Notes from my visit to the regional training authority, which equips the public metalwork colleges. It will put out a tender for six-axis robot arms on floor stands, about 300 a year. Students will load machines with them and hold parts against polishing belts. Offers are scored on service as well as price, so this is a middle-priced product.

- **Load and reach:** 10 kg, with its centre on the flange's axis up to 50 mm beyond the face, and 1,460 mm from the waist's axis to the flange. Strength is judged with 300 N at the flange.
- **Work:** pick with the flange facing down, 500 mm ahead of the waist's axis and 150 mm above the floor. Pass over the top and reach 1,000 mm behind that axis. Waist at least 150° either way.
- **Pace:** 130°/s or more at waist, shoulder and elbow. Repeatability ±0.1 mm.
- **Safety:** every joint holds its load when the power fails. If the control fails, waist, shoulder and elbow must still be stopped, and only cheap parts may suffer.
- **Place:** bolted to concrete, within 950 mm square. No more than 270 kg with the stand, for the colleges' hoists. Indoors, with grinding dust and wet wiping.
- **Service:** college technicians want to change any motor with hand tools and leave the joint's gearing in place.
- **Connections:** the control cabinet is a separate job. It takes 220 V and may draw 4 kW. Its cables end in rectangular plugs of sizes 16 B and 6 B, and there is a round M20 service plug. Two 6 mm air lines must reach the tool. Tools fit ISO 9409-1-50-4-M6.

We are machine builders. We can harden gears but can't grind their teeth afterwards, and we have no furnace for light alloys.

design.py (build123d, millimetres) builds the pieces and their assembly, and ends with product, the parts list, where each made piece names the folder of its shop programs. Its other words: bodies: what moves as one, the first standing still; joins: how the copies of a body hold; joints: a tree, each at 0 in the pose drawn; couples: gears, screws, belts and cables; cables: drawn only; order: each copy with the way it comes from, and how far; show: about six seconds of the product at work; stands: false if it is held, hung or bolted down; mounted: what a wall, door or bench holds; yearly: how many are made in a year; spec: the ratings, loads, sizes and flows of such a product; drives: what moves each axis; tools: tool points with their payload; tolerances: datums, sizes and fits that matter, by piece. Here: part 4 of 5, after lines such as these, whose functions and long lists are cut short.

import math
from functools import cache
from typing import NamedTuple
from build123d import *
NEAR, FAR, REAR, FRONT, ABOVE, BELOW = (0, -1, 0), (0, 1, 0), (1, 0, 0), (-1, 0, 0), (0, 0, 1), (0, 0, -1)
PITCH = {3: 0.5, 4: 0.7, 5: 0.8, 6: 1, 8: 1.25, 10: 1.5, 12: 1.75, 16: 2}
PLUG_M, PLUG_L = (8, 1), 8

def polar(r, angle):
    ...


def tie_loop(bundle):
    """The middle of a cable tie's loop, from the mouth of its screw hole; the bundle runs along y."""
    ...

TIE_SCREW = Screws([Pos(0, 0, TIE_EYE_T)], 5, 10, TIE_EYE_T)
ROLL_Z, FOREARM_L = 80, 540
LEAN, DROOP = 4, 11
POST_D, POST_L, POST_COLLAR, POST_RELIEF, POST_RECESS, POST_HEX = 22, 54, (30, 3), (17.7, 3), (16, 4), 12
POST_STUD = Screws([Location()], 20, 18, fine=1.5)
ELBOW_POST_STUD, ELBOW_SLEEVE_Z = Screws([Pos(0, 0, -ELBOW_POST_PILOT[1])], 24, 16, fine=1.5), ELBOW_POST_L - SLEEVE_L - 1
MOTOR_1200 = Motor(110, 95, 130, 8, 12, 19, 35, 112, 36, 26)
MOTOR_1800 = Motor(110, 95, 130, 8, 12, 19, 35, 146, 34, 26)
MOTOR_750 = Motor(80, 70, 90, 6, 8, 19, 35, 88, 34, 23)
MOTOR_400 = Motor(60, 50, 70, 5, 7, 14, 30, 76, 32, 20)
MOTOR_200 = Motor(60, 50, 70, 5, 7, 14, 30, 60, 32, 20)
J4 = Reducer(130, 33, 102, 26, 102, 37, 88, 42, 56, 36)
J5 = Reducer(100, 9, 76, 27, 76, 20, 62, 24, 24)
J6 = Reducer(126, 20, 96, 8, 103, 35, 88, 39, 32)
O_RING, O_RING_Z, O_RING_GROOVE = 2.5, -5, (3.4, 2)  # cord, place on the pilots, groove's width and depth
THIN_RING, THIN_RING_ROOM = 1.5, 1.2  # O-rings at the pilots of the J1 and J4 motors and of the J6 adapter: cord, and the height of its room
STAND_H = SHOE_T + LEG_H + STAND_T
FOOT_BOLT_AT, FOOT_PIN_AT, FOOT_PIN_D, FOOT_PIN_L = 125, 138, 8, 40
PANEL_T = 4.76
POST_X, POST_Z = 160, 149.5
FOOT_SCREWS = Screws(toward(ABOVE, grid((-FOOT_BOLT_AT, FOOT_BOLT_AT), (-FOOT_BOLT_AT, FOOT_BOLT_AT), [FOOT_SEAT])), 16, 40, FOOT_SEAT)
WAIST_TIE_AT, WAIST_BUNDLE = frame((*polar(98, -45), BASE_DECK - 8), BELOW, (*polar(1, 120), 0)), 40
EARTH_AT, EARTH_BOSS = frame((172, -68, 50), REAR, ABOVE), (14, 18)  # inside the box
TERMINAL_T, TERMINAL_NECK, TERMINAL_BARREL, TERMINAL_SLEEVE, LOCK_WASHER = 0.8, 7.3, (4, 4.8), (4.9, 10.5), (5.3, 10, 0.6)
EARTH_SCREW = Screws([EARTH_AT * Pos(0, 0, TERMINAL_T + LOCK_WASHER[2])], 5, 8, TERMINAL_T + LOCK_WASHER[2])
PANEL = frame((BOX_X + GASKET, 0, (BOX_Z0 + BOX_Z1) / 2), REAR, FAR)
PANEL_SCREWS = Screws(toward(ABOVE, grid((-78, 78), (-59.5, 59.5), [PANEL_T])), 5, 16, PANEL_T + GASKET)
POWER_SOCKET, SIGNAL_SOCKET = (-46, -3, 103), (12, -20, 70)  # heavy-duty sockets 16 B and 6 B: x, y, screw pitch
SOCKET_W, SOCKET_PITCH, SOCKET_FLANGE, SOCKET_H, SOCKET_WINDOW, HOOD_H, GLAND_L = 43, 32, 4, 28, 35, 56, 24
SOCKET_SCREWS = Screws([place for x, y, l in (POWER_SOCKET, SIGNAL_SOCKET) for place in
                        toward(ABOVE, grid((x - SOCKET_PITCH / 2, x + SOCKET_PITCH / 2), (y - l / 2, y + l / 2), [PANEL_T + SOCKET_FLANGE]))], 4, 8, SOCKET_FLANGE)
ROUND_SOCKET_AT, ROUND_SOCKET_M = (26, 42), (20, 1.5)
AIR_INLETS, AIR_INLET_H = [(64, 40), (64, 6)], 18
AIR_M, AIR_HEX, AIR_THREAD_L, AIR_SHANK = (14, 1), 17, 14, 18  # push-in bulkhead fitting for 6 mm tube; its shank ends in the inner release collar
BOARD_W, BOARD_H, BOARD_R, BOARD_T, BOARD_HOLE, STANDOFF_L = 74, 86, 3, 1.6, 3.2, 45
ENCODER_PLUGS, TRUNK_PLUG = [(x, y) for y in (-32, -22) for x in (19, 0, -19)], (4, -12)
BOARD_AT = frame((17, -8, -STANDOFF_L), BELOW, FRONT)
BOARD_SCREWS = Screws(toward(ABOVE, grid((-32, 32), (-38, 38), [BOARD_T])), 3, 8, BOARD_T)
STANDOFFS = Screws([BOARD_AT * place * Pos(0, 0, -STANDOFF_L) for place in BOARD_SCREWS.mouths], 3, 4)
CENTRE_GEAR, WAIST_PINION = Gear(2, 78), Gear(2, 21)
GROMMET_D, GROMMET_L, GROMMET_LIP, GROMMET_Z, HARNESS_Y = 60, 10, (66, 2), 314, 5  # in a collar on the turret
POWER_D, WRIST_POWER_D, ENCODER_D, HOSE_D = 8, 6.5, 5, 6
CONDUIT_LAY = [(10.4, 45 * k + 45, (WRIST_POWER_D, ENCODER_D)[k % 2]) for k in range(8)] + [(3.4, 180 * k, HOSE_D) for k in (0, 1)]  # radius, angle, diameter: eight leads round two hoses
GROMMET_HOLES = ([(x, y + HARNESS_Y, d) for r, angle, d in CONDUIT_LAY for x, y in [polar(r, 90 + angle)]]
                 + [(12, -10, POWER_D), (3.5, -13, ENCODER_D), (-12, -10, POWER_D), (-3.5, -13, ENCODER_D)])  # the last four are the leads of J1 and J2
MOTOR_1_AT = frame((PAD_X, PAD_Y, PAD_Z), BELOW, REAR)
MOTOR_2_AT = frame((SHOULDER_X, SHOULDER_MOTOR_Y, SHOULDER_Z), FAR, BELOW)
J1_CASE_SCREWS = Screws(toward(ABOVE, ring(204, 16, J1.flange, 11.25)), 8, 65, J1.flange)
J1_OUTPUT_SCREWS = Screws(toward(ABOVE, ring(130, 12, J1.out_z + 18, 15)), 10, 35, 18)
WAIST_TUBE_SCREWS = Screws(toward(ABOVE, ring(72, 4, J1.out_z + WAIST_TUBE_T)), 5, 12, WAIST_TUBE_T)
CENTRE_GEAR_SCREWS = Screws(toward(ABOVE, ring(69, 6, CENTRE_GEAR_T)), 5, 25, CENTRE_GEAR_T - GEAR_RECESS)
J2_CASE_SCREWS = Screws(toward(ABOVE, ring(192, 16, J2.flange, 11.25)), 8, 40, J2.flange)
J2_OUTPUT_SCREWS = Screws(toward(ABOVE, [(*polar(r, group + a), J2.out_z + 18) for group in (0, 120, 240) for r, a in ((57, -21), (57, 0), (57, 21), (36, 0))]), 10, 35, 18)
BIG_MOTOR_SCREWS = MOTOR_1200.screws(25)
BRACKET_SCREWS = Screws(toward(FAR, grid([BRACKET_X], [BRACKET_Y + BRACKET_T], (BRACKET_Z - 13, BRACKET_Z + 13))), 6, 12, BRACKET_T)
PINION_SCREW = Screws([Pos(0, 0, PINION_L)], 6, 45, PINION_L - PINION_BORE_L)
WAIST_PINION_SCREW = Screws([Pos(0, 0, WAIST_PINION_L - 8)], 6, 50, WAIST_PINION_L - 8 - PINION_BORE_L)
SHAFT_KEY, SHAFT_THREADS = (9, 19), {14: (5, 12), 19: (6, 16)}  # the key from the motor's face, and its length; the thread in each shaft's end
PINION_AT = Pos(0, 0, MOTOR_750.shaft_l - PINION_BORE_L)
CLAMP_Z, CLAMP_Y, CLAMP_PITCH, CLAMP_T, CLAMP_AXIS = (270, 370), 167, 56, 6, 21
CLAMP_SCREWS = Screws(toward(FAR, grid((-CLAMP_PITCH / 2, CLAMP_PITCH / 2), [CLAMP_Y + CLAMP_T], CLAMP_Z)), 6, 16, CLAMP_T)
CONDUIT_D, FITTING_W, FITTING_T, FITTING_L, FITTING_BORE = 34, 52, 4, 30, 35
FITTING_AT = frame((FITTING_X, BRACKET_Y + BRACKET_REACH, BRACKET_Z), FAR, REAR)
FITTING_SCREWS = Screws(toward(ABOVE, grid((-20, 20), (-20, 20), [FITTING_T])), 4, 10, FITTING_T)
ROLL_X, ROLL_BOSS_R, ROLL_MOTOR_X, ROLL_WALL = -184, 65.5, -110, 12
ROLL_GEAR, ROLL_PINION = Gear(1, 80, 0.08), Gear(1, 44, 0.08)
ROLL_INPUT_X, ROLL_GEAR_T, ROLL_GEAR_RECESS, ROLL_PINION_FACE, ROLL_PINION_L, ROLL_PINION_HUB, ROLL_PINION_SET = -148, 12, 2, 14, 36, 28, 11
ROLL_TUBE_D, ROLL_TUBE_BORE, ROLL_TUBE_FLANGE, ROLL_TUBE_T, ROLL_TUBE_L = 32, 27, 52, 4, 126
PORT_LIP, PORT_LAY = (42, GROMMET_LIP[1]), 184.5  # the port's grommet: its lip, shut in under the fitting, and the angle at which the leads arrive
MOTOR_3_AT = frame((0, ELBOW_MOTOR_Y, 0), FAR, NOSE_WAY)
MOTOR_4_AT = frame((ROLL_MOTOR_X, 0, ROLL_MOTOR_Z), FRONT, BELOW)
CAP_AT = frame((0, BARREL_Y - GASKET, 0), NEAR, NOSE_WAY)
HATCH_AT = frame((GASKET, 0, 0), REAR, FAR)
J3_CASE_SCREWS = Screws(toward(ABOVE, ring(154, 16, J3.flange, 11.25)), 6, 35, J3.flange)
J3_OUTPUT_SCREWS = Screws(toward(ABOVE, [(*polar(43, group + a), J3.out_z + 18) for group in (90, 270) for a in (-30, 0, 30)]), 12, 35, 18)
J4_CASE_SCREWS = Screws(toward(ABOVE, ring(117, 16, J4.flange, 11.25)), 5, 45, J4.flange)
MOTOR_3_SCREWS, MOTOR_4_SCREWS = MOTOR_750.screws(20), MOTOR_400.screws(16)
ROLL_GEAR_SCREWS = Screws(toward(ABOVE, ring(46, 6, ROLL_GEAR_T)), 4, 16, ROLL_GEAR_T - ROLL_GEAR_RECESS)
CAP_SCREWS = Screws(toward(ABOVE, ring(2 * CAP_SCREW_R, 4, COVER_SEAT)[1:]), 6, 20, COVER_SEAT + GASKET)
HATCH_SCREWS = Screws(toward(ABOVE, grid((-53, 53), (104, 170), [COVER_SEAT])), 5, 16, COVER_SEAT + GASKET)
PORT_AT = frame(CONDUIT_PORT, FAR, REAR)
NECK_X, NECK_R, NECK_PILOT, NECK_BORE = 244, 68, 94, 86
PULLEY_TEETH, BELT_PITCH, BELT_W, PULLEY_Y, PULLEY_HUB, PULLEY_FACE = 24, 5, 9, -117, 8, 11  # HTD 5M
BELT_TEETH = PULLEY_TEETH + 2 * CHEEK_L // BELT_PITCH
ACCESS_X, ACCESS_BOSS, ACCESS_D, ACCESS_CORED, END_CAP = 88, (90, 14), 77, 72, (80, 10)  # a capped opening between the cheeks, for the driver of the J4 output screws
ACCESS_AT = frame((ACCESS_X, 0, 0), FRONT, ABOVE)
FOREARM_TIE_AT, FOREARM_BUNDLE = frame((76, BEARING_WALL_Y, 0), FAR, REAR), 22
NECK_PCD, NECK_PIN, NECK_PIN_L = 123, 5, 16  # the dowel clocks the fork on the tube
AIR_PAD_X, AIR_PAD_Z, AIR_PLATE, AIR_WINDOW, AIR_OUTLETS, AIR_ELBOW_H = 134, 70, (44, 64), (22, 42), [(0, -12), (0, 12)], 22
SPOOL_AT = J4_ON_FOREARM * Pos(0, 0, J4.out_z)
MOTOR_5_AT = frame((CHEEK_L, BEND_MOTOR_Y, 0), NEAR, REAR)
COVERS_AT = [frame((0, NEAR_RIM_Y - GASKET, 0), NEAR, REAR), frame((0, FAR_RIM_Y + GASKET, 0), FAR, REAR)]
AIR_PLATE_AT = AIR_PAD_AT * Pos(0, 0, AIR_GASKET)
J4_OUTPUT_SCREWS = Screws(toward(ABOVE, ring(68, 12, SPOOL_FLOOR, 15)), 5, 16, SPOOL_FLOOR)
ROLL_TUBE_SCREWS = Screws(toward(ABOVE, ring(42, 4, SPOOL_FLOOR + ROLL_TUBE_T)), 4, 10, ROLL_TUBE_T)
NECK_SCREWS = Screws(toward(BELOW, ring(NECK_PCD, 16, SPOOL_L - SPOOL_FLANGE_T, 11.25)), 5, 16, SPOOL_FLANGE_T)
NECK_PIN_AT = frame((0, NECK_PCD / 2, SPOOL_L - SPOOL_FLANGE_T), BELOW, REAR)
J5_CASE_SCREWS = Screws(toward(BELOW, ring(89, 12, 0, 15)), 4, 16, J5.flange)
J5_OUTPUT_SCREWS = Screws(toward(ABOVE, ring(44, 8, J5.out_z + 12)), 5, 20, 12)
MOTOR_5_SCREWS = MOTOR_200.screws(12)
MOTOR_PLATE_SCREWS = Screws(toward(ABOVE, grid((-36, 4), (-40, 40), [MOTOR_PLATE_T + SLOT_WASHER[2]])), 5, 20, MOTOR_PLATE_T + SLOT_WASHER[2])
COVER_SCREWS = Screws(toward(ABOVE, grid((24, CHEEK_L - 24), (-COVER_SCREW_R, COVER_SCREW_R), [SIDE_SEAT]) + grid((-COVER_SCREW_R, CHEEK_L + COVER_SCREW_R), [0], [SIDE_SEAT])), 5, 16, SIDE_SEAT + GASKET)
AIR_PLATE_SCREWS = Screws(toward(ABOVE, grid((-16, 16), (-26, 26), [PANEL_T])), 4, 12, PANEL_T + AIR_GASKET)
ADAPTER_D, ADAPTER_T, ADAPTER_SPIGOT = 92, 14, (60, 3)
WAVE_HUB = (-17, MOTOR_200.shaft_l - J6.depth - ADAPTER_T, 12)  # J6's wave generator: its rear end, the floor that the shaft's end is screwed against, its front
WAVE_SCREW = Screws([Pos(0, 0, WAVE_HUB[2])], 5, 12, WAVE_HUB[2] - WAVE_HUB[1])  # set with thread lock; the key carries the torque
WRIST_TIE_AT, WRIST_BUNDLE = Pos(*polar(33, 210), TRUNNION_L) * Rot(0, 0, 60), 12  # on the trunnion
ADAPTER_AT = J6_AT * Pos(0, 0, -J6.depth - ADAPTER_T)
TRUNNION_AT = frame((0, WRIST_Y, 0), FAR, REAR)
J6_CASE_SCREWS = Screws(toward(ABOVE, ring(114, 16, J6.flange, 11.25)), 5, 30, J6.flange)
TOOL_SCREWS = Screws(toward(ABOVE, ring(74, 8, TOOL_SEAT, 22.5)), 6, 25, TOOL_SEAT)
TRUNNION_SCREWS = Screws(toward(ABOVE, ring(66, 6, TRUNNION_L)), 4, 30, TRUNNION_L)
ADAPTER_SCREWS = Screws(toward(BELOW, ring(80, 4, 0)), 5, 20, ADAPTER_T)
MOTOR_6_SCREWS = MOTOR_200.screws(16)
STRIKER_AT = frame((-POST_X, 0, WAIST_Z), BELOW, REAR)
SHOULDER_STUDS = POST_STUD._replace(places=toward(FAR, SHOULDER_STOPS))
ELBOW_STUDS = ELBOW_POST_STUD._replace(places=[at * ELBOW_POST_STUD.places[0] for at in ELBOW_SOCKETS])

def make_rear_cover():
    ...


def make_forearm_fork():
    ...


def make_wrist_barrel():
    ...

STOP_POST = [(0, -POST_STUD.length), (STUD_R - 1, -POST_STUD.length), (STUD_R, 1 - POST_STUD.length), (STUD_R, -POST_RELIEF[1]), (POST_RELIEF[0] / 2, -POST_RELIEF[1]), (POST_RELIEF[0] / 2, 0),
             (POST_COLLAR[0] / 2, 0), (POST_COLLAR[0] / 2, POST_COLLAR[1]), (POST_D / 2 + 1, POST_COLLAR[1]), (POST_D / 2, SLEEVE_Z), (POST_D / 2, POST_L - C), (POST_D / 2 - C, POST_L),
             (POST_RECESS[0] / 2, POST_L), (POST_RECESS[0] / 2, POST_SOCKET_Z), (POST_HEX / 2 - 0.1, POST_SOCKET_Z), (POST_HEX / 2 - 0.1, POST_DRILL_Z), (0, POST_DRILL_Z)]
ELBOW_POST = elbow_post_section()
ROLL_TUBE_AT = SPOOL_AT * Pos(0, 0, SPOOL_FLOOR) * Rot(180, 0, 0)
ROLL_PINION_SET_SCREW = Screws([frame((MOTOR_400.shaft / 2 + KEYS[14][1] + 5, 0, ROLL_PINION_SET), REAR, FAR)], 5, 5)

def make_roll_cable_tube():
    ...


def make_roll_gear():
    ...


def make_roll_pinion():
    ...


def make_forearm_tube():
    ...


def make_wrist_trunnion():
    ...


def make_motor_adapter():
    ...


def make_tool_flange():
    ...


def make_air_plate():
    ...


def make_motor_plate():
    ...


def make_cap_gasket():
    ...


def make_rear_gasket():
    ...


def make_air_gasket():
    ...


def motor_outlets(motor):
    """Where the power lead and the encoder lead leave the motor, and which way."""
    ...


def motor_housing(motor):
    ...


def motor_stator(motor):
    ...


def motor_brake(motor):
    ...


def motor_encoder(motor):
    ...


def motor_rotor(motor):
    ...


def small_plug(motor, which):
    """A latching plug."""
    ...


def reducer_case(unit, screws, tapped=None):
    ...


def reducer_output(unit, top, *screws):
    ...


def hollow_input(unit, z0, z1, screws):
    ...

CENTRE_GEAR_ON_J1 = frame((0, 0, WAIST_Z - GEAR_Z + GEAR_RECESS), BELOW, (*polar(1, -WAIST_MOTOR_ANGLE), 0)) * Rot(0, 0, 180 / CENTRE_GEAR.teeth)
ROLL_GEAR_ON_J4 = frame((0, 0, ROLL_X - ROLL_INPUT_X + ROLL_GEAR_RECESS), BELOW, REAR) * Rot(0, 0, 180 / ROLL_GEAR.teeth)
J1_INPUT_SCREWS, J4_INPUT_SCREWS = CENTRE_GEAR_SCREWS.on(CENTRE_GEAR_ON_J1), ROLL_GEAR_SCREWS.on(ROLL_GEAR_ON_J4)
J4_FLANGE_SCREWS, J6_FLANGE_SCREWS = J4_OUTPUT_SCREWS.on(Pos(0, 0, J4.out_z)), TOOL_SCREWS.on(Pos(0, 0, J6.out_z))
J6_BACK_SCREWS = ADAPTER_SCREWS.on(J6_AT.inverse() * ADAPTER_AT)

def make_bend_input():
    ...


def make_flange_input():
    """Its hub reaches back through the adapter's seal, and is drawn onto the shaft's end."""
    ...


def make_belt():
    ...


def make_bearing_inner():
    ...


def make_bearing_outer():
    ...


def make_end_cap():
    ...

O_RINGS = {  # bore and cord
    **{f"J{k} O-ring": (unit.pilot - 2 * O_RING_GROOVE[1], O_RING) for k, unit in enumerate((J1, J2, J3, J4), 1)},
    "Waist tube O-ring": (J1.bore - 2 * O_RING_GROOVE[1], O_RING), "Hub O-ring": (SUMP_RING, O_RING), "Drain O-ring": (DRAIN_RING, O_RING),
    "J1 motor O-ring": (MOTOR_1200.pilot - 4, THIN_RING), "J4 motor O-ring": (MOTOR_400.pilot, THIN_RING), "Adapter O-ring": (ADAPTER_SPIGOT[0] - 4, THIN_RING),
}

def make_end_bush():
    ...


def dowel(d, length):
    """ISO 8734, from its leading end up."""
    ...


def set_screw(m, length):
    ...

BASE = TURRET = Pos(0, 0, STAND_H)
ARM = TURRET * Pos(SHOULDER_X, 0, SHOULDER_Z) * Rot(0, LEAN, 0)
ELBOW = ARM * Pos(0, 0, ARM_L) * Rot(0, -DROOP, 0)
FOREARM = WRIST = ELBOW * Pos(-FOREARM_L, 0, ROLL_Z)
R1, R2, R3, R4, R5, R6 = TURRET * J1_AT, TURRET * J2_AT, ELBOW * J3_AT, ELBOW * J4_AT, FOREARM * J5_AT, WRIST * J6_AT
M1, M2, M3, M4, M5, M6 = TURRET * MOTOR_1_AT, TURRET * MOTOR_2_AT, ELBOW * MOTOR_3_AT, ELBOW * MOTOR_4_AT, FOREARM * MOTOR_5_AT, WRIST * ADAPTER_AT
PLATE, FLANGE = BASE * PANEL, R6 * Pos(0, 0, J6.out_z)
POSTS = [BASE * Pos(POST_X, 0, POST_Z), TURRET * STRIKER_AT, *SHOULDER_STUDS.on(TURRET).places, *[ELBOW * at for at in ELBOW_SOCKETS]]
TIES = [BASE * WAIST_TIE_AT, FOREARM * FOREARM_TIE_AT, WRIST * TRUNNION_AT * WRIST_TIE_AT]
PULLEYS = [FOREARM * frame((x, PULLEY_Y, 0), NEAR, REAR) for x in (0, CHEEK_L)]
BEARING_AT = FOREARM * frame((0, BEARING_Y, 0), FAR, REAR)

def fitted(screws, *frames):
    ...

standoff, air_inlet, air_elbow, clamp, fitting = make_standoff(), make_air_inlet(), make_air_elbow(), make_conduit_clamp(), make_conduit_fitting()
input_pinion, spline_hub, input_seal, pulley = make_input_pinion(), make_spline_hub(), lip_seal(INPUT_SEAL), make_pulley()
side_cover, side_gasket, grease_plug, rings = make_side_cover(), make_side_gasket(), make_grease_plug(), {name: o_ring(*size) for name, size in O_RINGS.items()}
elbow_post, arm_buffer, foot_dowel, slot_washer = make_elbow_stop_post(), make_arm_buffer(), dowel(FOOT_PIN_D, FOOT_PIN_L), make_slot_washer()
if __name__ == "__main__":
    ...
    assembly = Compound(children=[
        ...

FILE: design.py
        ELBOW * CAP_AT * make_cap_gasket(),  # Elbow cover gasket-1
        *fitted(CAP_SCREWS, ELBOW * CAP_AT),  # Elbow cover screw
        ELBOW * HATCH_AT * make_rear_cover(),  # Rear cover-1
        ELBOW * HATCH_AT * make_rear_gasket(),  # Rear cover gasket-1
        *fitted(HATCH_SCREWS, ELBOW * HATCH_AT),  # Rear cover screw

        R4 * reducer_case(J4, J4_CASE_SCREWS),  # J4 reducer case-1
        R4 * reducer_output(J4, 20.2, J4_FLANGE_SCREWS),  # J4 reducer output-1
        R4 * hollow_input(J4, ROLL_X - ROLL_INPUT_X, 20, J4_INPUT_SCREWS),  # J4 wave generator-1
        R4 * Pos(0, 0, O_RING_Z) * rings["J4 O-ring"],  # J4 O-ring-1
        *fitted(J4_CASE_SCREWS, R4),  # J4 case screw
        R4 * ROLL_GEAR_ON_J4 * make_roll_gear(),  # Roll gear-1
        *fitted(J4_INPUT_SCREWS, R4),  # Roll gear screw
        M4 * motor_housing(MOTOR_400),  # J4 motor housing-1
        M4 * motor_stator(MOTOR_400),  # J4 motor stator-1
        M4 * motor_rotor(MOTOR_400),  # J4 motor rotor-1
        M4 * motor_brake(MOTOR_400),  # J4 motor brake-1
        M4 * motor_encoder(MOTOR_400),  # J4 motor encoder-1
        M4 * small_plug(MOTOR_400, 0),  # J4 power plug-1
        M4 * small_plug(MOTOR_400, 1),  # J4 encoder plug-1
        M4 * Pos(0, 0, THIN_RING_ROOM / 2) * rings["J4 motor O-ring"],  # J4 motor O-ring-1
        *fitted(MOTOR_4_SCREWS, M4),  # J4 motor screw
        M4 * PINION_AT * make_roll_pinion(),  # Roll pinion-1
        M4 * PINION_AT * ROLL_PINION_SET_SCREW.places[0] * set_screw(5, 5),  # Pinion set screw-1
        FOREARM * SPOOL_AT * make_forearm_tube(),  # Forearm tube-1
        *fitted(J4_FLANGE_SCREWS, R4),  # J4 output screw
        FOREARM * ROLL_TUBE_AT * make_roll_cable_tube(),  # Roll cable tube-1
        FOREARM * ROLL_TUBE_AT * Pos(0, 0, ROLL_TUBE_L) * make_end_bush(),  # Roll tube bush-1
        *fitted(ROLL_TUBE_SCREWS, FOREARM * SPOOL_AT),  # Roll tube screw
        FOREARM * make_forearm_fork(),  # Forearm fork-1
        *fitted(NECK_SCREWS, FOREARM * SPOOL_AT),  # Fork screw
        FOREARM * SPOOL_AT * NECK_PIN_AT * Pos(0, 0, -NECK_PIN_L) * dowel(NECK_PIN, NECK_PIN_L),  # Fork dowel-1
        FOREARM * ACCESS_AT * Pos(0, 0, -1) * make_end_cap(),  # End cap-1
        *[FOREARM * at * side_cover for at in COVERS_AT],  # Side cover
        *[FOREARM * at * side_gasket for at in COVERS_AT],  # Side cover gasket
        *fitted(COVER_SCREWS, *[FOREARM * at for at in COVERS_AT]),  # Side cover screw
        FOREARM * AIR_PLATE_AT * make_air_plate(),  # Air plate-1
        FOREARM * AIR_PLATE_AT * make_air_gasket(),  # Air plate gasket-1
        *fitted(AIR_PLATE_SCREWS, FOREARM * AIR_PLATE_AT),  # Air plate screw
        *[FOREARM * AIR_PLATE_AT * Pos(*at, PANEL_T) * air_elbow for at in AIR_OUTLETS],  # Air elbow

        R5 * reducer_case(J5, J5_CASE_SCREWS),  # J5 reducer case-1
        R5 * reducer_output(J5, 4.2, J5_OUTPUT_SCREWS),  # J5 reducer output-1
        R5 * make_bend_input(),  # J5 wave generator-1
        *fitted(J5_CASE_SCREWS, R5),  # J5 case screw
        *fitted(J5_OUTPUT_SCREWS, R5),  # J5 output screw
        M5 * motor_housing(MOTOR_200),  # J5 motor housing-1
        M5 * motor_stator(MOTOR_200),  # J5 motor stator-1
        M5 * motor_rotor(MOTOR_200),  # J5 motor rotor-1
        M5 * motor_brake(MOTOR_200),  # J5 motor brake-1
        M5 * motor_encoder(MOTOR_200),  # J5 motor encoder-1
        M5 * small_plug(MOTOR_200, 0),  # J5 power plug-1
        M5 * small_plug(MOTOR_200, 1),  # J5 encoder plug-1
        *fitted(MOTOR_5_SCREWS, M5),  # J5 motor screw
        M5 * make_motor_plate(),  # Motor plate-1
        *[M5 * place * slot_washer for place in MOTOR_PLATE_SCREWS.places],  # Motor plate washer
        *fitted(MOTOR_PLATE_SCREWS, M5),  # Motor plate screw
        *[at * pulley for at in PULLEYS],  # Pulley
        *[at * Pos(0, 0, PULLEY_HUB / 2 - ROLL_PINION_SET) * ROLL_PINION_SET_SCREW.places[0] * set_screw(5, 5) for at in PULLEYS],  # Pulley set screw
        PULLEYS[0] * Pos(0, 0, PULLEY_HUB + 2.5) * make_belt(),  # Timing belt-1
        BEARING_AT * make_bearing_outer(),  # Support bearing outer ring-1
        BEARING_AT * make_bearing_inner(),  # Support bearing inner ring-1
        WRIST * TRUNNION_AT * make_wrist_trunnion(),  # Wrist trunnion-1
        *fitted(TRUNNION_SCREWS, WRIST * TRUNNION_AT),  # Trunnion screw
        WRIST * make_wrist_barrel(),  # Wrist barrel-1

        R6 * reducer_case(J6, J6_CASE_SCREWS, J6_BACK_SCREWS),  # J6 reducer case-1
        R6 * reducer_output(J6, WAVE_HUB[2] + WAVE_SCREW.m + 1, J6_FLANGE_SCREWS),  # J6 reducer output-1
        R6 * make_flange_input(),  # J6 wave generator-1
        *fitted(WAVE_SCREW, R6),  # Wave generator screw
        *fitted(J6_CASE_SCREWS, R6),  # J6 case screw
        M6 * make_motor_adapter(),  # Motor adapter-1
        M6 * Pos(0, 0, ADAPTER_T + ADAPTER_SPIGOT[1] + THIN_RING_ROOM / 2) * rings["Adapter O-ring"],  # Adapter O-ring-1
        *fitted(ADAPTER_SCREWS, M6),  # Adapter screw
        M6 * motor_housing(MOTOR_200),  # J6 motor housing-1
        M6 * motor_stator(MOTOR_200),  # J6 motor stator-1
        M6 * motor_rotor(MOTOR_200),  # J6 motor rotor-1
        M6 * motor_brake(MOTOR_200),  # J6 motor brake-1
        M6 * motor_encoder(MOTOR_200),  # J6 motor encoder-1
        M6 * small_plug(MOTOR_200, 0),  # J6 power plug-1
        M6 * small_plug(MOTOR_200, 1),  # J6 encoder plug-1
        *fitted(MOTOR_6_SCREWS, M6),  # J6 motor screw
        FLANGE * make_tool_flange(),  # Tool flange-1
        *fitted(TOOL_SCREWS, FLANGE),  # Tool flange screw
    ])


# ---------------------------------------------------------------- pieces
GREEN, BLACK = "#6cc460 paint", "#1c1c1e paint"
IRON, DUCTILE, A356, S235, GEAR_STEEL, ALLOY, NBR = "cast iron", "ductile iron", "aluminium A356", "mild steel S235", "case-hardening steel 16MnCr5", "aluminium 6061-T6", "rubber NBR"
TEMPER = "T6"  # the foundry solution treats, quenches and ages elbow housing, fork and barrel to 75 HB or more before they are machined; the covers stay as cast
MADE = {
    "Stand plate": (S235, BLACK), "Stand leg": (S235, BLACK), "Stand shoe": (S235, BLACK),
    "Base": (IRON, GREEN), "Turret": (DUCTILE, GREEN), "Upper arm": (DUCTILE, GREEN),
    "Elbow housing": (A356, GREEN), "Elbow motor cover": (A356, GREEN), "Rear cover": (A356, GREEN), "Forearm tube": (ALLOY, GREEN),
    "Forearm fork": (A356, GREEN), "Side cover": (A356, GREEN), "Wrist barrel": (A356, GREEN),
    "Connector plate": (S235, "brass"), "Air plate": (S235, GREEN), "Motor plate": (S235, "zinc steel"), "Conduit bracket": (S235, "zinc steel"),
    "Connector gasket": (NBR, "black rubber"), "Elbow cover gasket": ("foam", "black rubber"), "Rear cover gasket": (NBR, "black rubber"), "Side cover gasket": (NBR, "black rubber"),
    "Stop post": ("alloy steel 42CrMo4", "blackened steel"), "Stop buffer": (NBR, "black rubber"),  # the posts are turned from quenched and tempered bar; the buffers are 90 Shore A
    "Waist cable tube": ("steel C45", "blackened steel"), "Roll cable tube": ("steel C45", "blackened steel"),
    "Waist pinion": (GEAR_STEEL, "steel"), "Input pinion": (GEAR_STEEL, "steel"), "Centre gear": (GEAR_STEEL, "steel"), "Roll gear": (GEAR_STEEL, "steel"), "Roll pinion": (GEAR_STEEL, "steel"),
    "Wrist trunnion": ("steel C45", "blackened steel"), "Motor adapter": (ALLOY, "aluminium"), "Tool flange": ("steel C45", "bright steel"),
    "Encoder battery board": ("FR4", "green plastic"), "Air plate gasket": ("foam", "black rubber"), "Arm buffer": (NBR, "black rubber"), "Elbow stop post": ("alloy steel 42CrMo4", "blackened steel"),
}
SCREWS = {  # class 12.9, tightened to torque; all but the earth screw go in with medium thread lock
    "Foot screw": FOOT_SCREWS, "Earth screw": EARTH_SCREW, "Connector plate screw": PANEL_SCREWS, "Socket screw": SOCKET_SCREWS, "Board screw": BOARD_SCREWS, "Tie screw": TIE_SCREW,
    "J1 case screw": J1_CASE_SCREWS, "J1 carrier screw": J1_OUTPUT_SCREWS, "Centre gear screw": CENTRE_GEAR_SCREWS, "Waist tube screw": WAIST_TUBE_SCREWS,
    "J1 motor screw": BIG_MOTOR_SCREWS, "Waist pinion screw": WAIST_PINION_SCREW, "Bracket screw": BRACKET_SCREWS, "Fitting screw": FITTING_SCREWS,
    "J2 case screw": J2_CASE_SCREWS, "J2 motor screw": BIG_MOTOR_SCREWS, "Input pinion screw": PINION_SCREW, "J2 carrier screw": J2_OUTPUT_SCREWS, "Clamp screw": CLAMP_SCREWS,
    "J3 case screw": J3_CASE_SCREWS, "J3 carrier screw": J3_OUTPUT_SCREWS, "J3 motor screw": MOTOR_3_SCREWS, "Elbow cover screw": CAP_SCREWS, "Rear cover screw": HATCH_SCREWS,
    "J4 case screw": J4_CASE_SCREWS, "Roll gear screw": ROLL_GEAR_SCREWS, "J4 motor screw": MOTOR_4_SCREWS, "J4 output screw": J4_OUTPUT_SCREWS, "Roll tube screw": ROLL_TUBE_SCREWS,
    "Fork screw": NECK_SCREWS, "Side cover screw": COVER_SCREWS, "Air plate screw": AIR_PLATE_SCREWS,
    "J5 case screw": J5_CASE_SCREWS, "J5 output screw": J5_OUTPUT_SCREWS, "J5 motor screw": MOTOR_5_SCREWS, "Motor plate screw": MOTOR_PLATE_SCREWS, "Trunnion screw": TRUNNION_SCREWS,
    "J6 case screw": J6_CASE_SCREWS, "Adapter screw": ADAPTER_SCREWS, "J6 motor screw": MOTOR_6_SCREWS, "Wave generator screw": WAVE_SCREW, "Tool flange screw": TOOL_SCREWS,
}

SERVOS = {  # motor, watts, rated and brake torque in N m, grams; the two large ones are ordered with the short shaft
    "J1": (MOTOR_1200, 1200, 4, 8, 6600), "J2": (MOTOR_1800, 1800, 6, 10, 8200), "J3": (MOTOR_750, 750, 2.4, 3.2, 3400),
    "J4": (MOTOR_400, 400, 1.27, 1.5, 1700), "J5": (MOTOR_200, 200, 0.64, 1.5, 1350), "J6": (MOTOR_200, 200, 0.64, 1.5, 1350),
}
# J1 to J3 and the gears of J4 with their reducer run in grease, which goes in at one plug and pushes the old out at another, beyond the gearing.
# J5 and J6 are greased for life. Where two faces close a grease room without an O-ring, they go together with flange sealant.
REDUCERS = {  # name, ratio, its three parts, grams, screws into the case, the output and the input
    "J1": ("cycloidal reducer, hollow, size 50C, 32.5 to 1, 490 N m rated, 1225 N m peak, with angular-contact main bearings", 32.5, ("reducer case", "reducer carrier", "reducer input"), 14600,
           ([], [J1_OUTPUT_SCREWS, WAIST_TUBE_SCREWS], [J1_INPUT_SCREWS])),
    "J2": ("cycloidal reducer, size 60E, 121 to 1, 600 N m rated, 1500 N m peak, with angular-contact main bearings", 121, ("reducer case", "reducer carrier", "reducer input"), 11000, ([], [J2_OUTPUT_SCREWS], [])),
    "J3": ("cycloidal reducer, size 30E, 101 to 1, 290 N m rated, 725 N m peak, with angular-contact main bearings", 101, ("reducer case", "reducer carrier", "reducer input"), 7000, ([], [J3_OUTPUT_SCREWS], [])),
    "J4": ("strain wave reducer, hollow unit 32, 50 to 1, 76 N m, with crossed roller bearing", 50, ("reducer case", "reducer output", "wave generator"), 3600, ([], [J4_FLANGE_SCREWS], [J4_INPUT_SCREWS])),
    "J5": ("strain wave reducer, shaft unit 20, 80 to 1, 34 N m, with crossed roller bearing", 80, ("reducer case", "reducer output", "wave generator"), 1450, ([], [J5_OUTPUT_SCREWS], [])),
    "J6": ("strain wave reducer, unit 25, 50 to 1, 39 N m, with crossed roller bearing", 50, ("reducer case", "reducer output", "wave generator"), 2700, ([J6_BACK_SCREWS], [J6_FLANGE_SCREWS], [])),
}


def xyz(point, at=Location()):
    return [round(v, 3) for v in (at * Pos(*point)).position]


def way(direction, at):
    return [round(b - a, 6) for a, b in zip(at.position, (at * Pos(*direction)).position)]


def thread(d, pitch, start, end, male=False):
    return {"male": male, "d": d, "pitch": pitch, "from": list(start), "to": list(end)}


def threads(*groups):
    return [thread(s.m, s.pitch, xyz((0, 0, 0), mouth), xyz((0, 0, -s.depth), mouth)) for s in groups for mouth in s.mouths]


def bought(name, material, finish, grams, tapped=()):
    return {"bought": name, "material": material, "finish": finish, "grams": round(grams, 1), **({"threads": list(tapped)} if tapped else {})}


def servo_pieces(axis):
    motor, watts, torque, brake, grams = SERVOS[axis]
    name = f"AC servo motor, {motor.side} flange, keyed shaft {motor.shaft} x {motor.shaft_l} with oil seal, 220 V, {watts} W, {torque} N m, 3000 rpm rated, 4000 at most, with 24 V brake {brake} N m, 17-bit absolute encoder and thermal protector"
    m, depth = SHAFT_THREADS[motor.shaft]
    end = [thread(m, PITCH[m], (0, 0, motor.shaft_l), (0, 0, motor.shaft_l - depth))]
    wound = 0.36 if motor.side > 100 else 0.24
    parts = {"motor housing": ("aluminium", "#121214 paint", 0.65 - wound), "motor stator": ("steel", "copper", wound), "motor rotor": ("steel", "bright steel", 0.22),
             "motor brake": ("steel", "grey steel", 0.11), "motor encoder": ("plastic", "green plastic", 0.02)}
    if motor.side > 100:
        parts |= {"power plug": ("zinc", "#121214 paint", 0.02), "encoder plug": ("zinc", "#121214 paint", 0.015)}
    else:
        parts |= {plug: ("plastic", "black plastic", 3 / grams) for plug in ("power plug", "encoder plug")}
    return {f"{axis} {part}": bought(name, material, finish, share * grams, end if part == "motor rotor" else ()) for part, (material, finish, share) in parts.items()}


def reducer_pieces(axis):
    name, _, parts, grams, tapped = REDUCERS[axis]
    shares = (0.45, 0.47, 0.08) if axis in ("J1", "J4") else (0.48, 0.5, 0.02)
    return {f"{axis} {part}": bought(name, "alloy steel", finish, share * grams, threads(*groups))
            for part, finish, share, groups in zip(parts, ("#101012 paint", "grey steel", "bright steel"), shares, tapped)}


def connector_pieces(kind, name, grams):
    return {f"{kind} socket": bought(name, "aluminium", "#77787c paint", 0.35 * grams), f"{kind} socket levers": bought(name, "steel", "zinc steel", 0.1 * grams),
            f"{kind} plug hood": bought(name, "aluminium", "#77787c paint", 0.42 * grams), f"{kind} plug gland": bought(name, "brass", "chrome", 0.13 * grams)}


BALL_BEARING, RING_TERMINAL = "ball bearing 6815-2RS, 75 x 95 x 10", "crimp ring terminal M5, blue, 1.5-2.5 mm2"
POST_THREADS = {
    "Stop post": [thread(POST_STUD.m, POST_STUD.pitch, (0, 0, -POST_RELIEF[1]), (0, 0, -POST_STUD.length), True)], "Base": threads(POST_STUD.on(Pos(POST_X, 0, POST_Z))),
    "Turret": threads(POST_STUD.on(STRIKER_AT), SHOULDER_STUDS), "Elbow housing": threads(ELBOW_STUDS),
    "Elbow stop post": [thread(ELBOW_POST_STUD.m, ELBOW_POST_STUD.pitch, (0, 0, ELBOW_POST[3][1]), (0, 0, ELBOW_POST[0][1]), True)],
}
PIECES = {
    **{name: {"folder": name.lower().replace(" ", "_"), "material": material, "finish": finish} | ({"threads": POST_THREADS[name]} if name in POST_THREADS else {}) for name, (material, finish) in MADE.items()},
    **{name: {"bought": f"ISO4762 M{s.m}x{s.length}", "finish": "blackened steel" if name in ("Foot screw", "J2 carrier screw", "J3 carrier screw") else "bright steel"} for name, s in SCREWS.items()},
    **{name: piece for axis in SERVOS for name, piece in (servo_pieces(axis) | reducer_pieces(axis)).items()},
    **{name: {"bought": f"ORING {bore}x{cord}", "material": NBR} for name, (bore, cord) in O_RINGS.items()},
    **connector_pieces("Power", "heavy-duty connector set 16 B, 40 poles and earth, 16 A, 500 V, keyed, with hood and gland", 620),
    **connector_pieces("Encoder", "heavy-duty connector set 6 B, 24 poles, 10 A, keyed, with shielded hood and gland", 380),
    "Earth terminal": bought(RING_TERMINAL, "copper, tinned", "tin", 0.8), "Earth terminal sleeve": bought(RING_TERMINAL, "pvc", "blue plastic", 0.1),
    "Earth lock washer": bought("serrated lock washer DIN 6798 A 5.3", "spring steel", "zinc steel", 0.2),
    "Floor anchor": bought("sleeve anchor M12 with nut and washer", "steel", "zinc steel", 55),
    "Brake release socket": bought("round panel socket M20, 8 poles, 5 A", "brass", "chrome", 60, [thread(*ROUND_SOCKET_M, (0, 0, 0), (0, 0, -12), True)]),
    "Air inlet": bought("push-in bulkhead fitting M14x1, 6 mm tube at both ends", "brass", "chrome", 35, [thread(*AIR_M, (0, 0, 0), (0, 0, -AIR_THREAD_L), True)]),
    "Air elbow": bought("push-in bulkhead elbow M14x1, 6 mm tube at both ends, swivelling", "brass", "chrome", 52, [thread(*AIR_M, (0, 0, 0), (0, 0, -AIR_THREAD_L), True)]),
    "Motor plate washer": bought("thick washer DIN 7349 5.3, 15 x 2, 200 HV", "steel", "zinc steel", 2.4),
    "Standoff": bought("hexagon standoff M3 x 45, male and female", "brass", "brass", 9,
                       [thread(3, 0.5, (0, 0, 0), (0, 0, -STANDOFFS.length), True), thread(3, 0.5, (0, 0, STANDOFF_L), (0, 0, STANDOFF_L - 9))]),
    **{name: bought(f"slit multi-cable grommet with strain relief, for a {d} mm hole", "rubber", "black rubber", grams)
       for name, d, grams in (("Harness grommet", GROMMET_D, 36), ("Elbow grommet", FITTING_BORE, 12))},
    "Roll tube bush": bought(f"nylon end bush with a rounded mouth, for a tube of {ROLL_TUBE_BORE} mm bore", "pa66", "black plastic", 2),
    **{f"{place} tie": bought(f"nylon cable tie with screw eye M5, 4.8 wide, 220 N, closed round {bundle} mm", "pa66", "natural white nylon", 1.5)
       for place, bundle in (("Waist", WAIST_BUNDLE), ("Forearm", FOREARM_BUNDLE), ("Wrist", WRIST_BUNDLE))},
    **{name: bought(f"hardened dowel pin {d} m6 x {length}, steel, ISO 8734", "hardened steel, 60 HRC", "ground steel", grams)
       for name, d, length, grams in (("Foot dowel", FOOT_PIN_D, FOOT_PIN_L, 15.8), ("Fork dowel", NECK_PIN, NECK_PIN_L, 2.5))},
    "End cap": bought(f"sealing end cap {END_CAP[0]} x {END_CAP[1]}, nbr on a steel insert", "rubber", "black rubber", 45),
    "Conduit fitting": bought("flanged fitting for corrugated conduit NW 29", "PA6", "black plastic", 28),
    "Conduit clamp": bought("holder for corrugated conduit NW 29", "PA6", "black plastic", 20),
    "Waist shaft seal": bought("rotary shaft seal 55 x 68 x 8, type A, nbr", "rubber", "black rubber", 18),
    "Shaft seal": bought("rotary shaft seal 32 x 45 x 7, type A, nbr", "rubber", "black rubber", 10),
    "Grease plug": bought("taper screw plug DIN906 M8x1, steel, hexagon socket 4", S235, "blackened steel", 2.5, [thread(*PLUG_M, (0, 0, 0), (0, 0, -PLUG_L), True) | {"taper": "1:16"}]),
    "Pinion set screw": {"bought": "ISO4026 M5x5"}, "Pulley set screw": {"bought": "ISO4026 M5x5"},
    "Pulley": bought("timing pulley HTD 5M, 24 teeth, 9 mm belt, bore 14, keyway", "aluminium 6061", "aluminium", 42, [thread(5, 0.8, (14.5, 0, PULLEY_HUB / 2), (9, 0, PULLEY_HUB / 2))]),
    "Timing belt": {**bought(f"timing belt HTD 5M, 5 mm pitch, 9 wide, endless, 420 long, {BELT_TEETH} teeth", "rubber", "black rubber", 13), "flexible": True},
    "Support bearing outer ring": bought(BALL_BEARING, "bearing steel", "bright steel", 105), "Support bearing inner ring": bought(BALL_BEARING, "bearing steel", "bright steel", 45),
}


def copies(*names):
    """A name with a number is that copy; without one, all the screws of that group, or the only copy."""
    return [copy for name in names for copy in ([name] if name[-1].isdigit() else span(name, 1, len(SCREWS[name].places) if name in SCREWS else 1))]


def span(name, first, last):
    return [f"{name}-{k}" for k in range(first, last + 1)]


def servo(axis):
    """The parts of a servo that stand still."""
    return [f"{name}-1" for name in servo_pieces(axis) if "rotor" not in name]


def stop(k):
    return [f"Stop post-{k}" if k < 5 else f"Elbow stop post-{k - 4}", f"Stop buffer-{k}" if k < 3 else f"Arm buffer-{k - 2}"]


BODIES = {
    "base": [],
    "turret": copies("Turret", "J1 reducer case", "J1 O-ring", "J1 case screw", "Waist shaft seal", *servo("J1"), "J1 motor screw", "Conduit bracket", "Bracket screw", "Conduit fitting-1", *span("Fitting screw", 1, 4),
                     "J1 motor O-ring", "Harness grommet", *span("Grease plug", 1, 2), "J2 reducer case", "J2 O-ring", "J2 case screw", *servo("J2"), "J2 motor screw", "Shaft seal-1", *stop(2), *stop(3), *stop(4)),
    "upper arm": copies("Upper arm", "J2 reducer carrier", "J2 carrier screw", "J3 reducer carrier", "J3 carrier screw", *span("Conduit clamp", 1, 2), "Clamp screw",
                        *span("Hub O-ring", 1, 2), *span("Grease plug", 5, 6)),
    "elbow": copies("Elbow housing", "J3 reducer case", "J3 O-ring", "J3 case screw", *servo("J3"), "J3 motor screw", "Shaft seal-2", "Shaft seal-3", "Elbow motor cover", "Elbow cover gasket", "Elbow cover screw",
                    "Rear cover", "Rear cover gasket", "Rear cover screw", "J4 reducer case", "J4 O-ring", "J4 case screw", *servo("J4"), "J4 motor screw", "Conduit fitting-2", *span("Fitting screw", 5, 8), "Grease plug-4",
                    *span("Grease plug", 7, 8), "J4 motor O-ring", "Elbow grommet", *stop(5), *stop(6)),
    "forearm": copies("Forearm tube", "J4 reducer output", "J4 output screw", "Roll cable tube", "Roll tube bush", "Roll tube screw", "Forearm fork", "Fork screw", *span("Side cover", 1, 2), *span("Side cover gasket", 1, 2),
                      *span("Side cover screw", 1, 12), "Air plate", "Air plate gasket", "Air plate screw", *span("Air elbow", 1, 2), "J5 reducer case", "J5 case screw", *servo("J5"), "J5 motor screw", "Motor plate", "Motor plate screw",
                      *span("Motor plate washer", 1, 4), "Timing belt", "Support bearing outer ring", "Fork dowel", "End cap", "Forearm tie", "Tie screw-2"),
    "wrist": copies("Wrist barrel", "J5 reducer output", "J5 output screw", "Wrist trunnion", "Trunnion screw", "Support bearing inner ring", "J6 reducer case", "J6 case screw", "Motor adapter", "Adapter screw",
                    *servo("J6"), "J6 motor screw", "Shaft seal-4", "Adapter O-ring", "Wrist tie", "Tie screw-3"),
    "flange": copies("Tool flange", "J6 reducer output", "Tool flange screw"),
    "J1 input": copies("J1 reducer input", "Centre gear", "Centre gear screw"),
    "J1 rotor": copies("J1 motor rotor", "Waist pinion", "Waist pinion screw"),
    "J2 rotor": copies("J2 motor rotor", "Input pinion-1", "Input pinion screw-1", "J2 reducer input"),
    "J3 rotor": copies("J3 motor rotor", "Input pinion-2", "Input pinion screw-2", "J3 reducer input"),
    "J4 input": copies("J4 wave generator", "Roll gear", "Roll gear screw"),
    "J4 rotor": copies("J4 motor rotor", "Roll pinion", "Pinion set screw"),
    "J5 input": copies("J5 wave generator", "Pulley-1", "Pulley set screw-1"),
    "J5 rotor": copies("J5 motor rotor", "Pulley-2", "Pulley set screw-2"),
    "J6 rotor": copies("J6 motor rotor", "J6 wave generator", "Wave generator screw"),
}


# ---------------------------------------------------------------- motion
def hinge(name, on, moves, at, limits=None, sense=1):
    return {"name": name, "type": "hinge", "on": on, "moves": moves, "at": xyz((0, 0, 0), at), "axis": way((0, 0, sense), at), **({"range": limits} if limits else {})}


# The controller keeps each axis in its range. Beyond it, buffered posts stop J1 at 169 degrees either way, J2 five degrees past either end, and J3 two degrees past its lower end
# and three past its upper. At J3's lower stop the wrist clears the upper arm at every roll. J4, J5 and J6 have no post, as is usual on this class of arm.
# Zeros are set with a pin on J2, and with a gauge plate in the slots of the others: J1, J4 and J6 as drawn, J3 with the forearm square to the upper arm, J5 with the wrist straight.
JOINTS = [
    hinge("J1", "base", "turret", R1, [-165, 165], -1),
    hinge("J2", "turret", "upper arm", R2, [-100 - LEAN, 70 - LEAN]),
    hinge("J3", "upper arm", "elbow", R3, [-65 + DROOP, 130 + DROOP]),
    hinge("J4", "elbow", "forearm", R4, [-150, 150]),
    hinge("J5", "forearm", "wrist", R5, [90 - 110, 90 + 110]),
    hinge("J6", "wrist", "flange", R6, [-360, 360]),
    hinge("J1 input", "turret", "J1 input", R1, sense=-1), hinge("J1 rotor", "turret", "J1 rotor", M1, sense=-1),
    hinge("J2 rotor", "turret", "J2 rotor", M2), hinge("J3 rotor", "elbow", "J3 rotor", M3),
    hinge("J4 input", "elbow", "J4 input", R4), hinge("J4 rotor", "elbow", "J4 rotor", M4),
    hinge("J5 input", "forearm", "J5 input", R5), hinge("J5 rotor", "forearm", "J5 rotor", M5, sense=-1),
    hinge("J6 rotor", "wrist", "J6 rotor", M6),
]


def reduces(axis, follower, sense):
    _, ratio, (case, output, shaft), _, _ = REDUCERS[axis]
    return {"follows": f"{axis} {follower}", "drive": axis, "ratio": sense * ratio, "between": [f"{axis} {shaft}-1", f"{axis} {case if axis in ('J1', 'J3') else output}-1"], "unit": True}


COUPLES = [
    reduces("J1", "input", 1), {"follows": "J1 rotor", "drive": "J1 input", "ratio": -CENTRE_GEAR.teeth / WAIST_PINION.teeth, "between": ["Waist pinion-1", "Centre gear-1"]},
    reduces("J2", "rotor", 1), reduces("J3", "rotor", -1),
    reduces("J4", "input", -1), {"follows": "J4 rotor", "drive": "J4 input", "ratio": -ROLL_GEAR.teeth / ROLL_PINION.teeth, "between": ["Roll pinion-1", "Roll gear-1"]},
    reduces("J5", "input", -1), {"follows": "J5 rotor", "drive": "J5 input", "between": ["Pulley-2", "Pulley-1"], "belt": "Timing belt-1"},
    reduces("J6", "rotor", -1),
]
# Motor torque x ratio x efficiency (0.85 cycloidal, 0.7 strain wave), but no more than the reducer bears. The motors give three times their rated torque at peak.
# The payload's centre may lie up to 50 mm beyond the flange (22 N m about J5); with the wrist's own 6.5 N m that is 28 of J5's 34.
DRIVES = [{"joint": axis, "by": [f"{axis} motor stator-1", f"{axis} motor rotor-1"], "rated": rated, "peak": peak, "speed": speed, "brake": True}
          for axis, rated, peak, speed in (("J1", 400, 1200, 163), ("J2", 600, 1500, 149), ("J3", 205, 615, 223), ("J4", 76, 216, 169), ("J5", 34, 74, 270), ("J6", 22, 67, 398))]

# ---------------------------------------------------------------- cables
LINKS = {"base": BASE, "turret": TURRET, "upper arm": ARM, "elbow": ELBOW, "forearm": FOREARM, "wrist": WRIST}
POWER_LEAD, WRIST_LEAD, ENCODER_LEAD, HOSE = (POWER_D, "black rubber"), (WRIST_POWER_D, "black rubber"), (ENCODER_D, "#2f9a55 plastic"), (HOSE_D, "blue plastic")


def run(body, *stations, at=Location()):
    """Stations of a cable's way, each a point and a heading in the frame of its link."""
    return [(body, Vector(xyz(point, LINKS[body] * at)), Vector(way(heading, LINKS[body] * at)).normalized()) for point, heading in stations]


def beside(stations, r, angle):
    """The way of a lead that lies r off the middle of its bundle, at an angle from +y where the bundle starts."""
    before, moved = stations[0][2], []
    offset = (Vector(FAR) - before * before.Y).normalized().rotate(Axis((0, 0, 0), before), angle) * r
    for body, point, heading in stations:
        if before.get_angle(heading) > 0.1:
            offset = offset.rotate(Axis((0, 0, 0), before.cross(heading)), before.get_angle(heading))
        moved, before = moved + [(body, point + offset, heading)], heading
    return moved


def cable(kind, *ways):
    return {"d": kind[0], "finish": kind[1], "through": [[body, xyz(point), [round(v, 4) for v in heading]] for stations in ways for body, point, heading in stations]}


def from_plate(x, y, z):
    return run("base", ((x, y, z), BELOW), at=PANEL)


def from_power(k):
    return from_plate(POWER_SOCKET[0], POWER_SOCKET[1] + 12 * k - 36, -3)


def from_board(k):
    return run("base", ((*ENCODER_PLUGS[k], BOARD_T), ABOVE), at=PANEL * BOARD_AT)


def into(body, motor, at, which):
    point, heading = motor_outlets(motor)[which]
    return run(body, (point, tuple(-v for v in heading)), at=at)


def backward(stations):
    return [(body, point, -heading) for body, point, heading in stations[::-1]]


def through_waist(k):
    """From the tie in the base round its loop, up the cable tube and through the k-th hole of the grommet."""
    x, y, _ = GROMMET_HOLES[k]
    return backward(beside(WAIST_WAY, math.hypot(x, y), math.degrees(math.atan2(x, y))))


def coil(body, *turns):
    """Stations of the coil over the trunnion, each a radius and an angle."""
    return run(body, *[((*polar(r, angle), 42), (*polar(1, angle + 93), 0)) for r, angle in turns], at=TRUNNION_AT)


# The leads are rated for 360 degrees of twist a metre, and lie free between the places that hold them:
#   J1, 165 degrees either way: 650 mm from the grommet down the tube and round the base to the waist tie.
#   J4, 150 degrees: 450 mm from the elbow's grommet through the roll tube to the forearm tie.
#   J5, 110 degrees: 430 mm from there to the wrist tie, in a coil that winds up as a clock spring does.
# The conduit is 560 mm long at the shoulder, where J2's range asks for 505, and 535 at the elbow, where J3's asks for 410.
# A grommet grips all ten lines at either end of it, so that no plug bears their weight or pull.
# Between the two they are laid up in a helix, one turn in each loop, which evens out their lengths in a bend; they are drawn side by side
WAIST_WAY = (run("turret", ((0, 0, GROMMET_Z), BELOW), ((0, 0, GROMMET_Z - GROMMET_L), BELOW))
             + run("base", ((0, 0, 118), BELOW), ((28, 38, 46), (0.05, 1, -0.45)), ((-28, 78, 30), (-1, -0.15, 0)), ((-82, 0, 48), (0, -1, 0.25)), ((-14, -72, 92), (1, -0.05, 0.4)))
             + run("base", (tie_loop(WAIST_BUNDLE), FAR), at=WAIST_TIE_AT))
WAIST_LOOP = backward(run("turret", ((172, 32, 515), (0, 0.05, 1)), ((128, 30, 551), (-1, -0.15, 0.25)), ((58, 10, 549), (-1, -0.35, -0.4)), ((14, -12, 475), (-0.15, -0.05, -1))))
SHOULDER_LOOP = run("turret", ((-13, -14, 450), ABOVE), ((-31, -60, 506), (-0.4, -1, 0)), ((-52, -112, 455), (-0.12, -0.35, -1)), ((-57, -130, 395), (-0.05, -0.25, -1)))
CONDUIT = (run("turret", ((0, 0, FITTING_L), ABOVE), at=FITTING_AT) + run("turret", ((-48, 234, 364), (-0.6, 0.7, 0.4)), ((-118, 288, 498), (-0.15, -0.15, 1)))
           + run("upper arm", *[((0, CLAMP_Y + CLAMP_AXIS, z), ABOVE) for z in (CLAMP_Z[0] - 12, CLAMP_Z[1] + 12)], ((36, 276, 586), (-0.25, 0.15, 0.95)))
           + run("elbow", ((-22, 228, 104), (-0.55, -0.7, 0.4))) + run("elbow", ((0, 0, FITTING_L), BELOW), at=PORT_AT))
HARNESS = (run("turret", ((0, HARNESS_Y, GROMMET_Z + GROMMET_LIP[1]), ABOVE), ((3, 14, 337), (0.2, 0.7, 0.7))) + run("turret", ((0, 0, -20), ABOVE), at=FITTING_AT) + CONDUIT
           + run("elbow", ((0, 0, 0), BELOW), ((0, 0, -PORT_LIP[1] - GROMMET_L), BELOW), at=PORT_AT))
ROLL_WAY = (run("elbow", ((-86, 13, 91), (-0.45, -0.7, -0.55)), ((ROLL_MOTOR_X - 4, 0, ROLL_Z), FRONT))
            + run("forearm", ((NECK_X + 52, 0, 0), FRONT), ((222, 10, 10), (-0.9, 0.35, 0.25)), ((168, 62, 34), (-0.65, 0.75, 0.15)), ((120, 94, 31), (-0.8, 0.3, -0.5)))
            + run("forearm", (tie_loop(FOREARM_BUNDLE), FAR), at=FOREARM_TIE_AT))
BEND_WAY = run("forearm", ((128, 90, -36), (0.85, -0.5, -0.1)), ((182, 42, -24), (0.65, -0.75, 0.1)), ((222, 0, -13), (-0.05, -0.95, 0.3)))
CHEEK_WAY = (run("forearm", ((62, 106, -37), (-1, 0.1, -0.2))) + coil("forearm", (42, 90), (42, 180), (41, 270)) + coil("wrist", (39, 360), (36, 450))
             + run("wrist", ((-29, 22, 36), (-0.35, -0.9, -0.35)), at=TRUNNION_AT) + run("wrist", (tie_loop(WRIST_BUNDLE), NEAR), at=TRUNNION_AT * WRIST_TIE_AT)
             + run("wrist", ((-4, -8, 22), (0.6, -0.1, -0.8)), ((1, -2, 3), (-0.15, 0.55, -0.85)), at=TRUNNION_AT))


def to_elbow(k, kind, start, *ways):
    """The k-th of the ten leads in the conduit."""
    return cable(kind, start, through_waist(k), beside(HARNESS, *CONDUIT_LAY[k][:2]), *ways)


def rolled(k):
    """The k-th of the six lines in the roll tube."""
    return beside(ROLL_WAY, 7.5, 110 + 60 * k)


# Supply: the cabinet (left out) takes 220 V. It holds six servo drives on a 310 V bus, a 24 V, 5 A supply and the two-channel stop circuit.
#   310 V bus: drives J1 and J2 (6 A rated, 18 A peak), J3 (4 A, 12 A), J4 (2.6 A, 8 A), J5 and J6 (1.6 A, 5 A), each by its black lead: three phases, earth and a brake pair,
#     screened, 1 mm2 for J1 and J2 and 0.5 mm2 for the others, through the power socket. The cabinet's 20 A breaker and each drive's current limit protect them.
#   Earth: from the power socket's earth pole to the screw in the base, and by a core of each black lead to its motor's case, which is screwed to bare metal of its link.
#   24 V: the six brakes (0.3 to 0.7 A each), from the drives' brake outputs; the round socket lets a service box lift them one by one.
#   5 V: the six encoders (0.1 A each), from the cabinet's 5 V, 2 A supply, through the encoder socket, the battery board and the green shielded leads.
#     Each shield has a pin on the board, and goes by the board's plated holes and standoffs to the earthed plate, and by the trunk to the socket's shell.
#   3.6 V: two lithium cells on the board keep the encoders' turn counts (0.05 mA each). With the power off they are changed one after the other, so that no count is lost.
#   Stop buttons on cabinet and pendant trip the drives' safe torque off and drop the contactors, and with them the 24 V of the brakes, which then grip.
# The leads have enough slack behind the connector plate to let it be drawn out; that slack isn't drawn
CABLES = [
    cable((16, "black rubber"), run("base", ((*POWER_SOCKET[:2], PANEL_T + SOCKET_H + HOOD_H + GLAND_L), ABOVE), at=PANEL),
          run("base", ((398, -80, 48), (0.6, -0.6, -0.55)), ((440, -175, -15), (0.2, -0.85, -0.5)), ((450, -400, 8 - STAND_H), NEAR))),
    cable((13, "black rubber"), run("base", ((*SIGNAL_SOCKET[:2], PANEL_T + SOCKET_H + HOOD_H + GLAND_L), ABOVE), at=PANEL),
          run("base", ((398, -45, 52), (0.6, -0.75, -0.25)), ((462, -160, 0), (0.3, -0.85, -0.45)), ((480, -400, 6.5 - STAND_H), NEAR))),
    cable((3.5, "#a6c832 plastic"), from_plate(POWER_SOCKET[0] - 11, POWER_SOCKET[1] + 29, -3),  # earth, green and yellow, 2.5 mm2
          run("base", ((TERMINAL_NECK + TERMINAL_SLEEVE[1] + 15, 0, TERMINAL_BARREL[0] / 2), FRONT), ((TERMINAL_NECK + 4, 0, TERMINAL_BARREL[0] / 2), FRONT), at=EARTH_AT)),
    cable((12, "grey plastic"), from_plate(*SIGNAL_SOCKET[:2], -3), run("base", ((*TRUNK_PLUG, 0), ABOVE), at=PANEL * BOARD_AT)),
    cable((5, "black rubber"), from_plate(*ROUND_SOCKET_AT, PANEL_T - 12), run("base", ((174, -10, 117), NEAR)), run("base", ((POWER_SOCKET[0], POWER_SOCKET[1] + 35, -3), ABOVE), at=PANEL)),

    cable(POWER_LEAD, from_power(0), through_waist(10), beside(WAIST_LOOP, 2.5, 0), run("turret", ((160, 8, 458), (-0.2, -0.8, -0.55))), into("turret", MOTOR_1200, MOTOR_1_AT, 0)),
    cable(ENCODER_LEAD, from_board(0), through_waist(11), beside(WAIST_LOOP, 4, 180), run("turret", ((155, 5, 492), (-0.45, -0.9, 0))), into("turret", MOTOR_1200, MOTOR_1_AT, 1)),
    cable((14, "black rubber"), WAIST_LOOP),  # braided sleeve
    cable(POWER_LEAD, from_power(1), through_waist(12), beside(SHOULDER_LOOP, 2.5, 0), into("turret", MOTOR_1800, MOTOR_2_AT, 0)),
    cable(ENCODER_LEAD, from_board(1), through_waist(13), beside(SHOULDER_LOOP, 4, 180), run("turret", ((-66, -172, 352), (-0.45, -0.7, -0.55))), into("turret", MOTOR_1800, MOTOR_2_AT, 1)),
    cable((14, "black rubber"), SHOULDER_LOOP),  # braided sleeve

    cable((CONDUIT_D, "black plastic"), CONDUIT),
    *[to_elbow(k, kind, start, run("elbow", ((8 * k - 95, 15, 70 - 6 * k), (0, -0.65, -0.75)), ((-90, -40, 46 - 8 * k), NEAR), ((-88, -92, 47 - 8 * k), NEAR)), into("elbow", MOTOR_750, MOTOR_3_AT, k))
      for k, kind, start in ((0, WRIST_LEAD, from_power(2)), (1, ENCODER_LEAD, from_board(2)))],
    *[to_elbow(2 + k, kind, start, run("elbow", ((3 * k - 64, 16 - 4 * k, 94 + 9 * k), (0.6 - 0.2 * k, -0.8, 0.3))), into("elbow", MOTOR_400, MOTOR_4_AT, k))
      for k, kind, start in ((0, WRIST_LEAD, from_power(3)), (1, ENCODER_LEAD, from_board(3)))],
    *[to_elbow(4 + k, kind, start, rolled(k), beside(BEND_WAY, 3.5, 180 * k), into("forearm", MOTOR_200, MOTOR_5_AT, k)) for k, kind, start in ((0, WRIST_LEAD, from_power(4)), (1, ENCODER_LEAD, from_board(4)))],
    *[to_elbow(6 + k, kind, start, rolled(2 + k), beside(CHEEK_WAY, 3, 180 * k), into("wrist", MOTOR_200, ADAPTER_AT, k))
      for k, kind, start in ((0, WRIST_LEAD, from_power(5)), (1, ENCODER_LEAD, from_board(5)))],
    *[to_elbow(8 + k, HOSE, from_plate(*AIR_INLETS[k], PANEL_T - AIR_SHANK) + from_plate(AIR_INLETS[k][0] - 2, AIR_INLETS[k][1], -56), rolled(4 + k),
               run("forearm", ((124 + 8 * k, 80 + 6 * k, -28), (0.75, -0.65, 0)), ((140 + 12 * k, 34 + 10 * k, 14), (0, -0.7, 0.7))),
               run("forearm", ((*AIR_OUTLETS[k], PANEL_T - AIR_SHANK), ABOVE), at=AIR_PLATE_AT)) for k in (0, 1)],
]

# ---------------------------------------------------------------- order of assembly
def put(names, at=None, direction=ABOVE, travel=0):
    step = {"put": [name for item in names for name in ([item] if item[0] == "@" else copies(item))]}
    return step | ({"from": way(direction, at), "travel": travel} if at else {})


def screw(name, at, first=1, last=0):
    """Screws come along their own axis; at is the frame that their group is drawn in."""
    group = SCREWS[name]
    return put(span(name, first, last or first - 1 + len(group.places)), at * group.places[0], ABOVE, group.length + 2)


def group(name, *steps):
    return {"group": name, "steps": [step for item in steps for step in (item if isinstance(item, list) else [item])]}


def motor(axis):
    return list(servo_pieces(axis))


def reducer(axis):
    return list(reducer_pieces(axis))


def stop_post(k):
    return [put([name], POSTS[k - 1], ABOVE, travel) for name, travel in zip(stop(k), (2 - (STOP_POST if k < 5 else ELBOW_POST)[0][1], POST_L + 5))]


def tie(name, k):
    return [put([name], TIES[k - 1], ABOVE, 20), screw("Tie screw", TIES[k - 1], k)]


def sealed(names, ring_name):
    """The O-ring is stretched over the pilot into its groove, which "opened" stands for"""
    return [put(names), {"put": copies(ring_name), "in_place": "opened"}]


def pulley_on(k):
    return [put([f"Pulley-{k}"], M5, ABOVE, 40), put([f"Pulley set screw-{k}"], M5, REAR, 12)]


def cover(names, screws, at, first=1):
    return [put([name], at, ABOVE, 100) for name in names] + [screw(screws, at, first)]


ORDER = group(
    "robot",
    group("stand", put(["Stand plate"]), put(span("Stand leg", 1, 4), BASE, BELOW, 30), put(span("Stand shoe", 1, 4), BASE, BELOW, 30)),
    put(["@stand"]), put(span("Floor anchor", 1, 12), BASE, ABOVE, 20),

    group("J1 gearing", sealed(reducer("J1"), "J1 O-ring"), put(["Centre gear"], R1, BELOW, 20), screw("Centre gear screw", R1 * CENTRE_GEAR_ON_J1)),
    group("waist tube", sealed(["Waist cable tube"], "Waist tube O-ring")),
    group("base", put(["Base"]), put(["Drain O-ring"], BASE, ABOVE, 10), put(["Grease plug-3"], BASE, FAR, 12)),
    group("waist", put(["Turret"]), put(["Waist shaft seal"], R1, ABOVE, 80), put(["Shaft seal-1"], M2, BELOW, 30), put(span("Grease plug", 1, 2), TURRET, NEAR, 12),
          put(["@J1 gearing"], R1, ABOVE, 80), screw("J1 case screw", R1), put(["@waist tube"], R1, ABOVE, 160), screw("Waist tube screw", R1),
          {"put": ["Harness grommet-1"], "path": [[0, 0, GROMMET_L + 2], [0, 160, 0]]}, stop_post(2),
          put(["@base"], R1, ABOVE, 60), screw("J1 carrier screw", R1), tie("Waist tie", 1)),
    put(["@waist"], BASE, ABOVE, 50), screw("Foot screw", BASE), put(span("Foot dowel", 1, 2), BASE, ABOVE, FOOT_PIN_L + 2), stop_post(1),
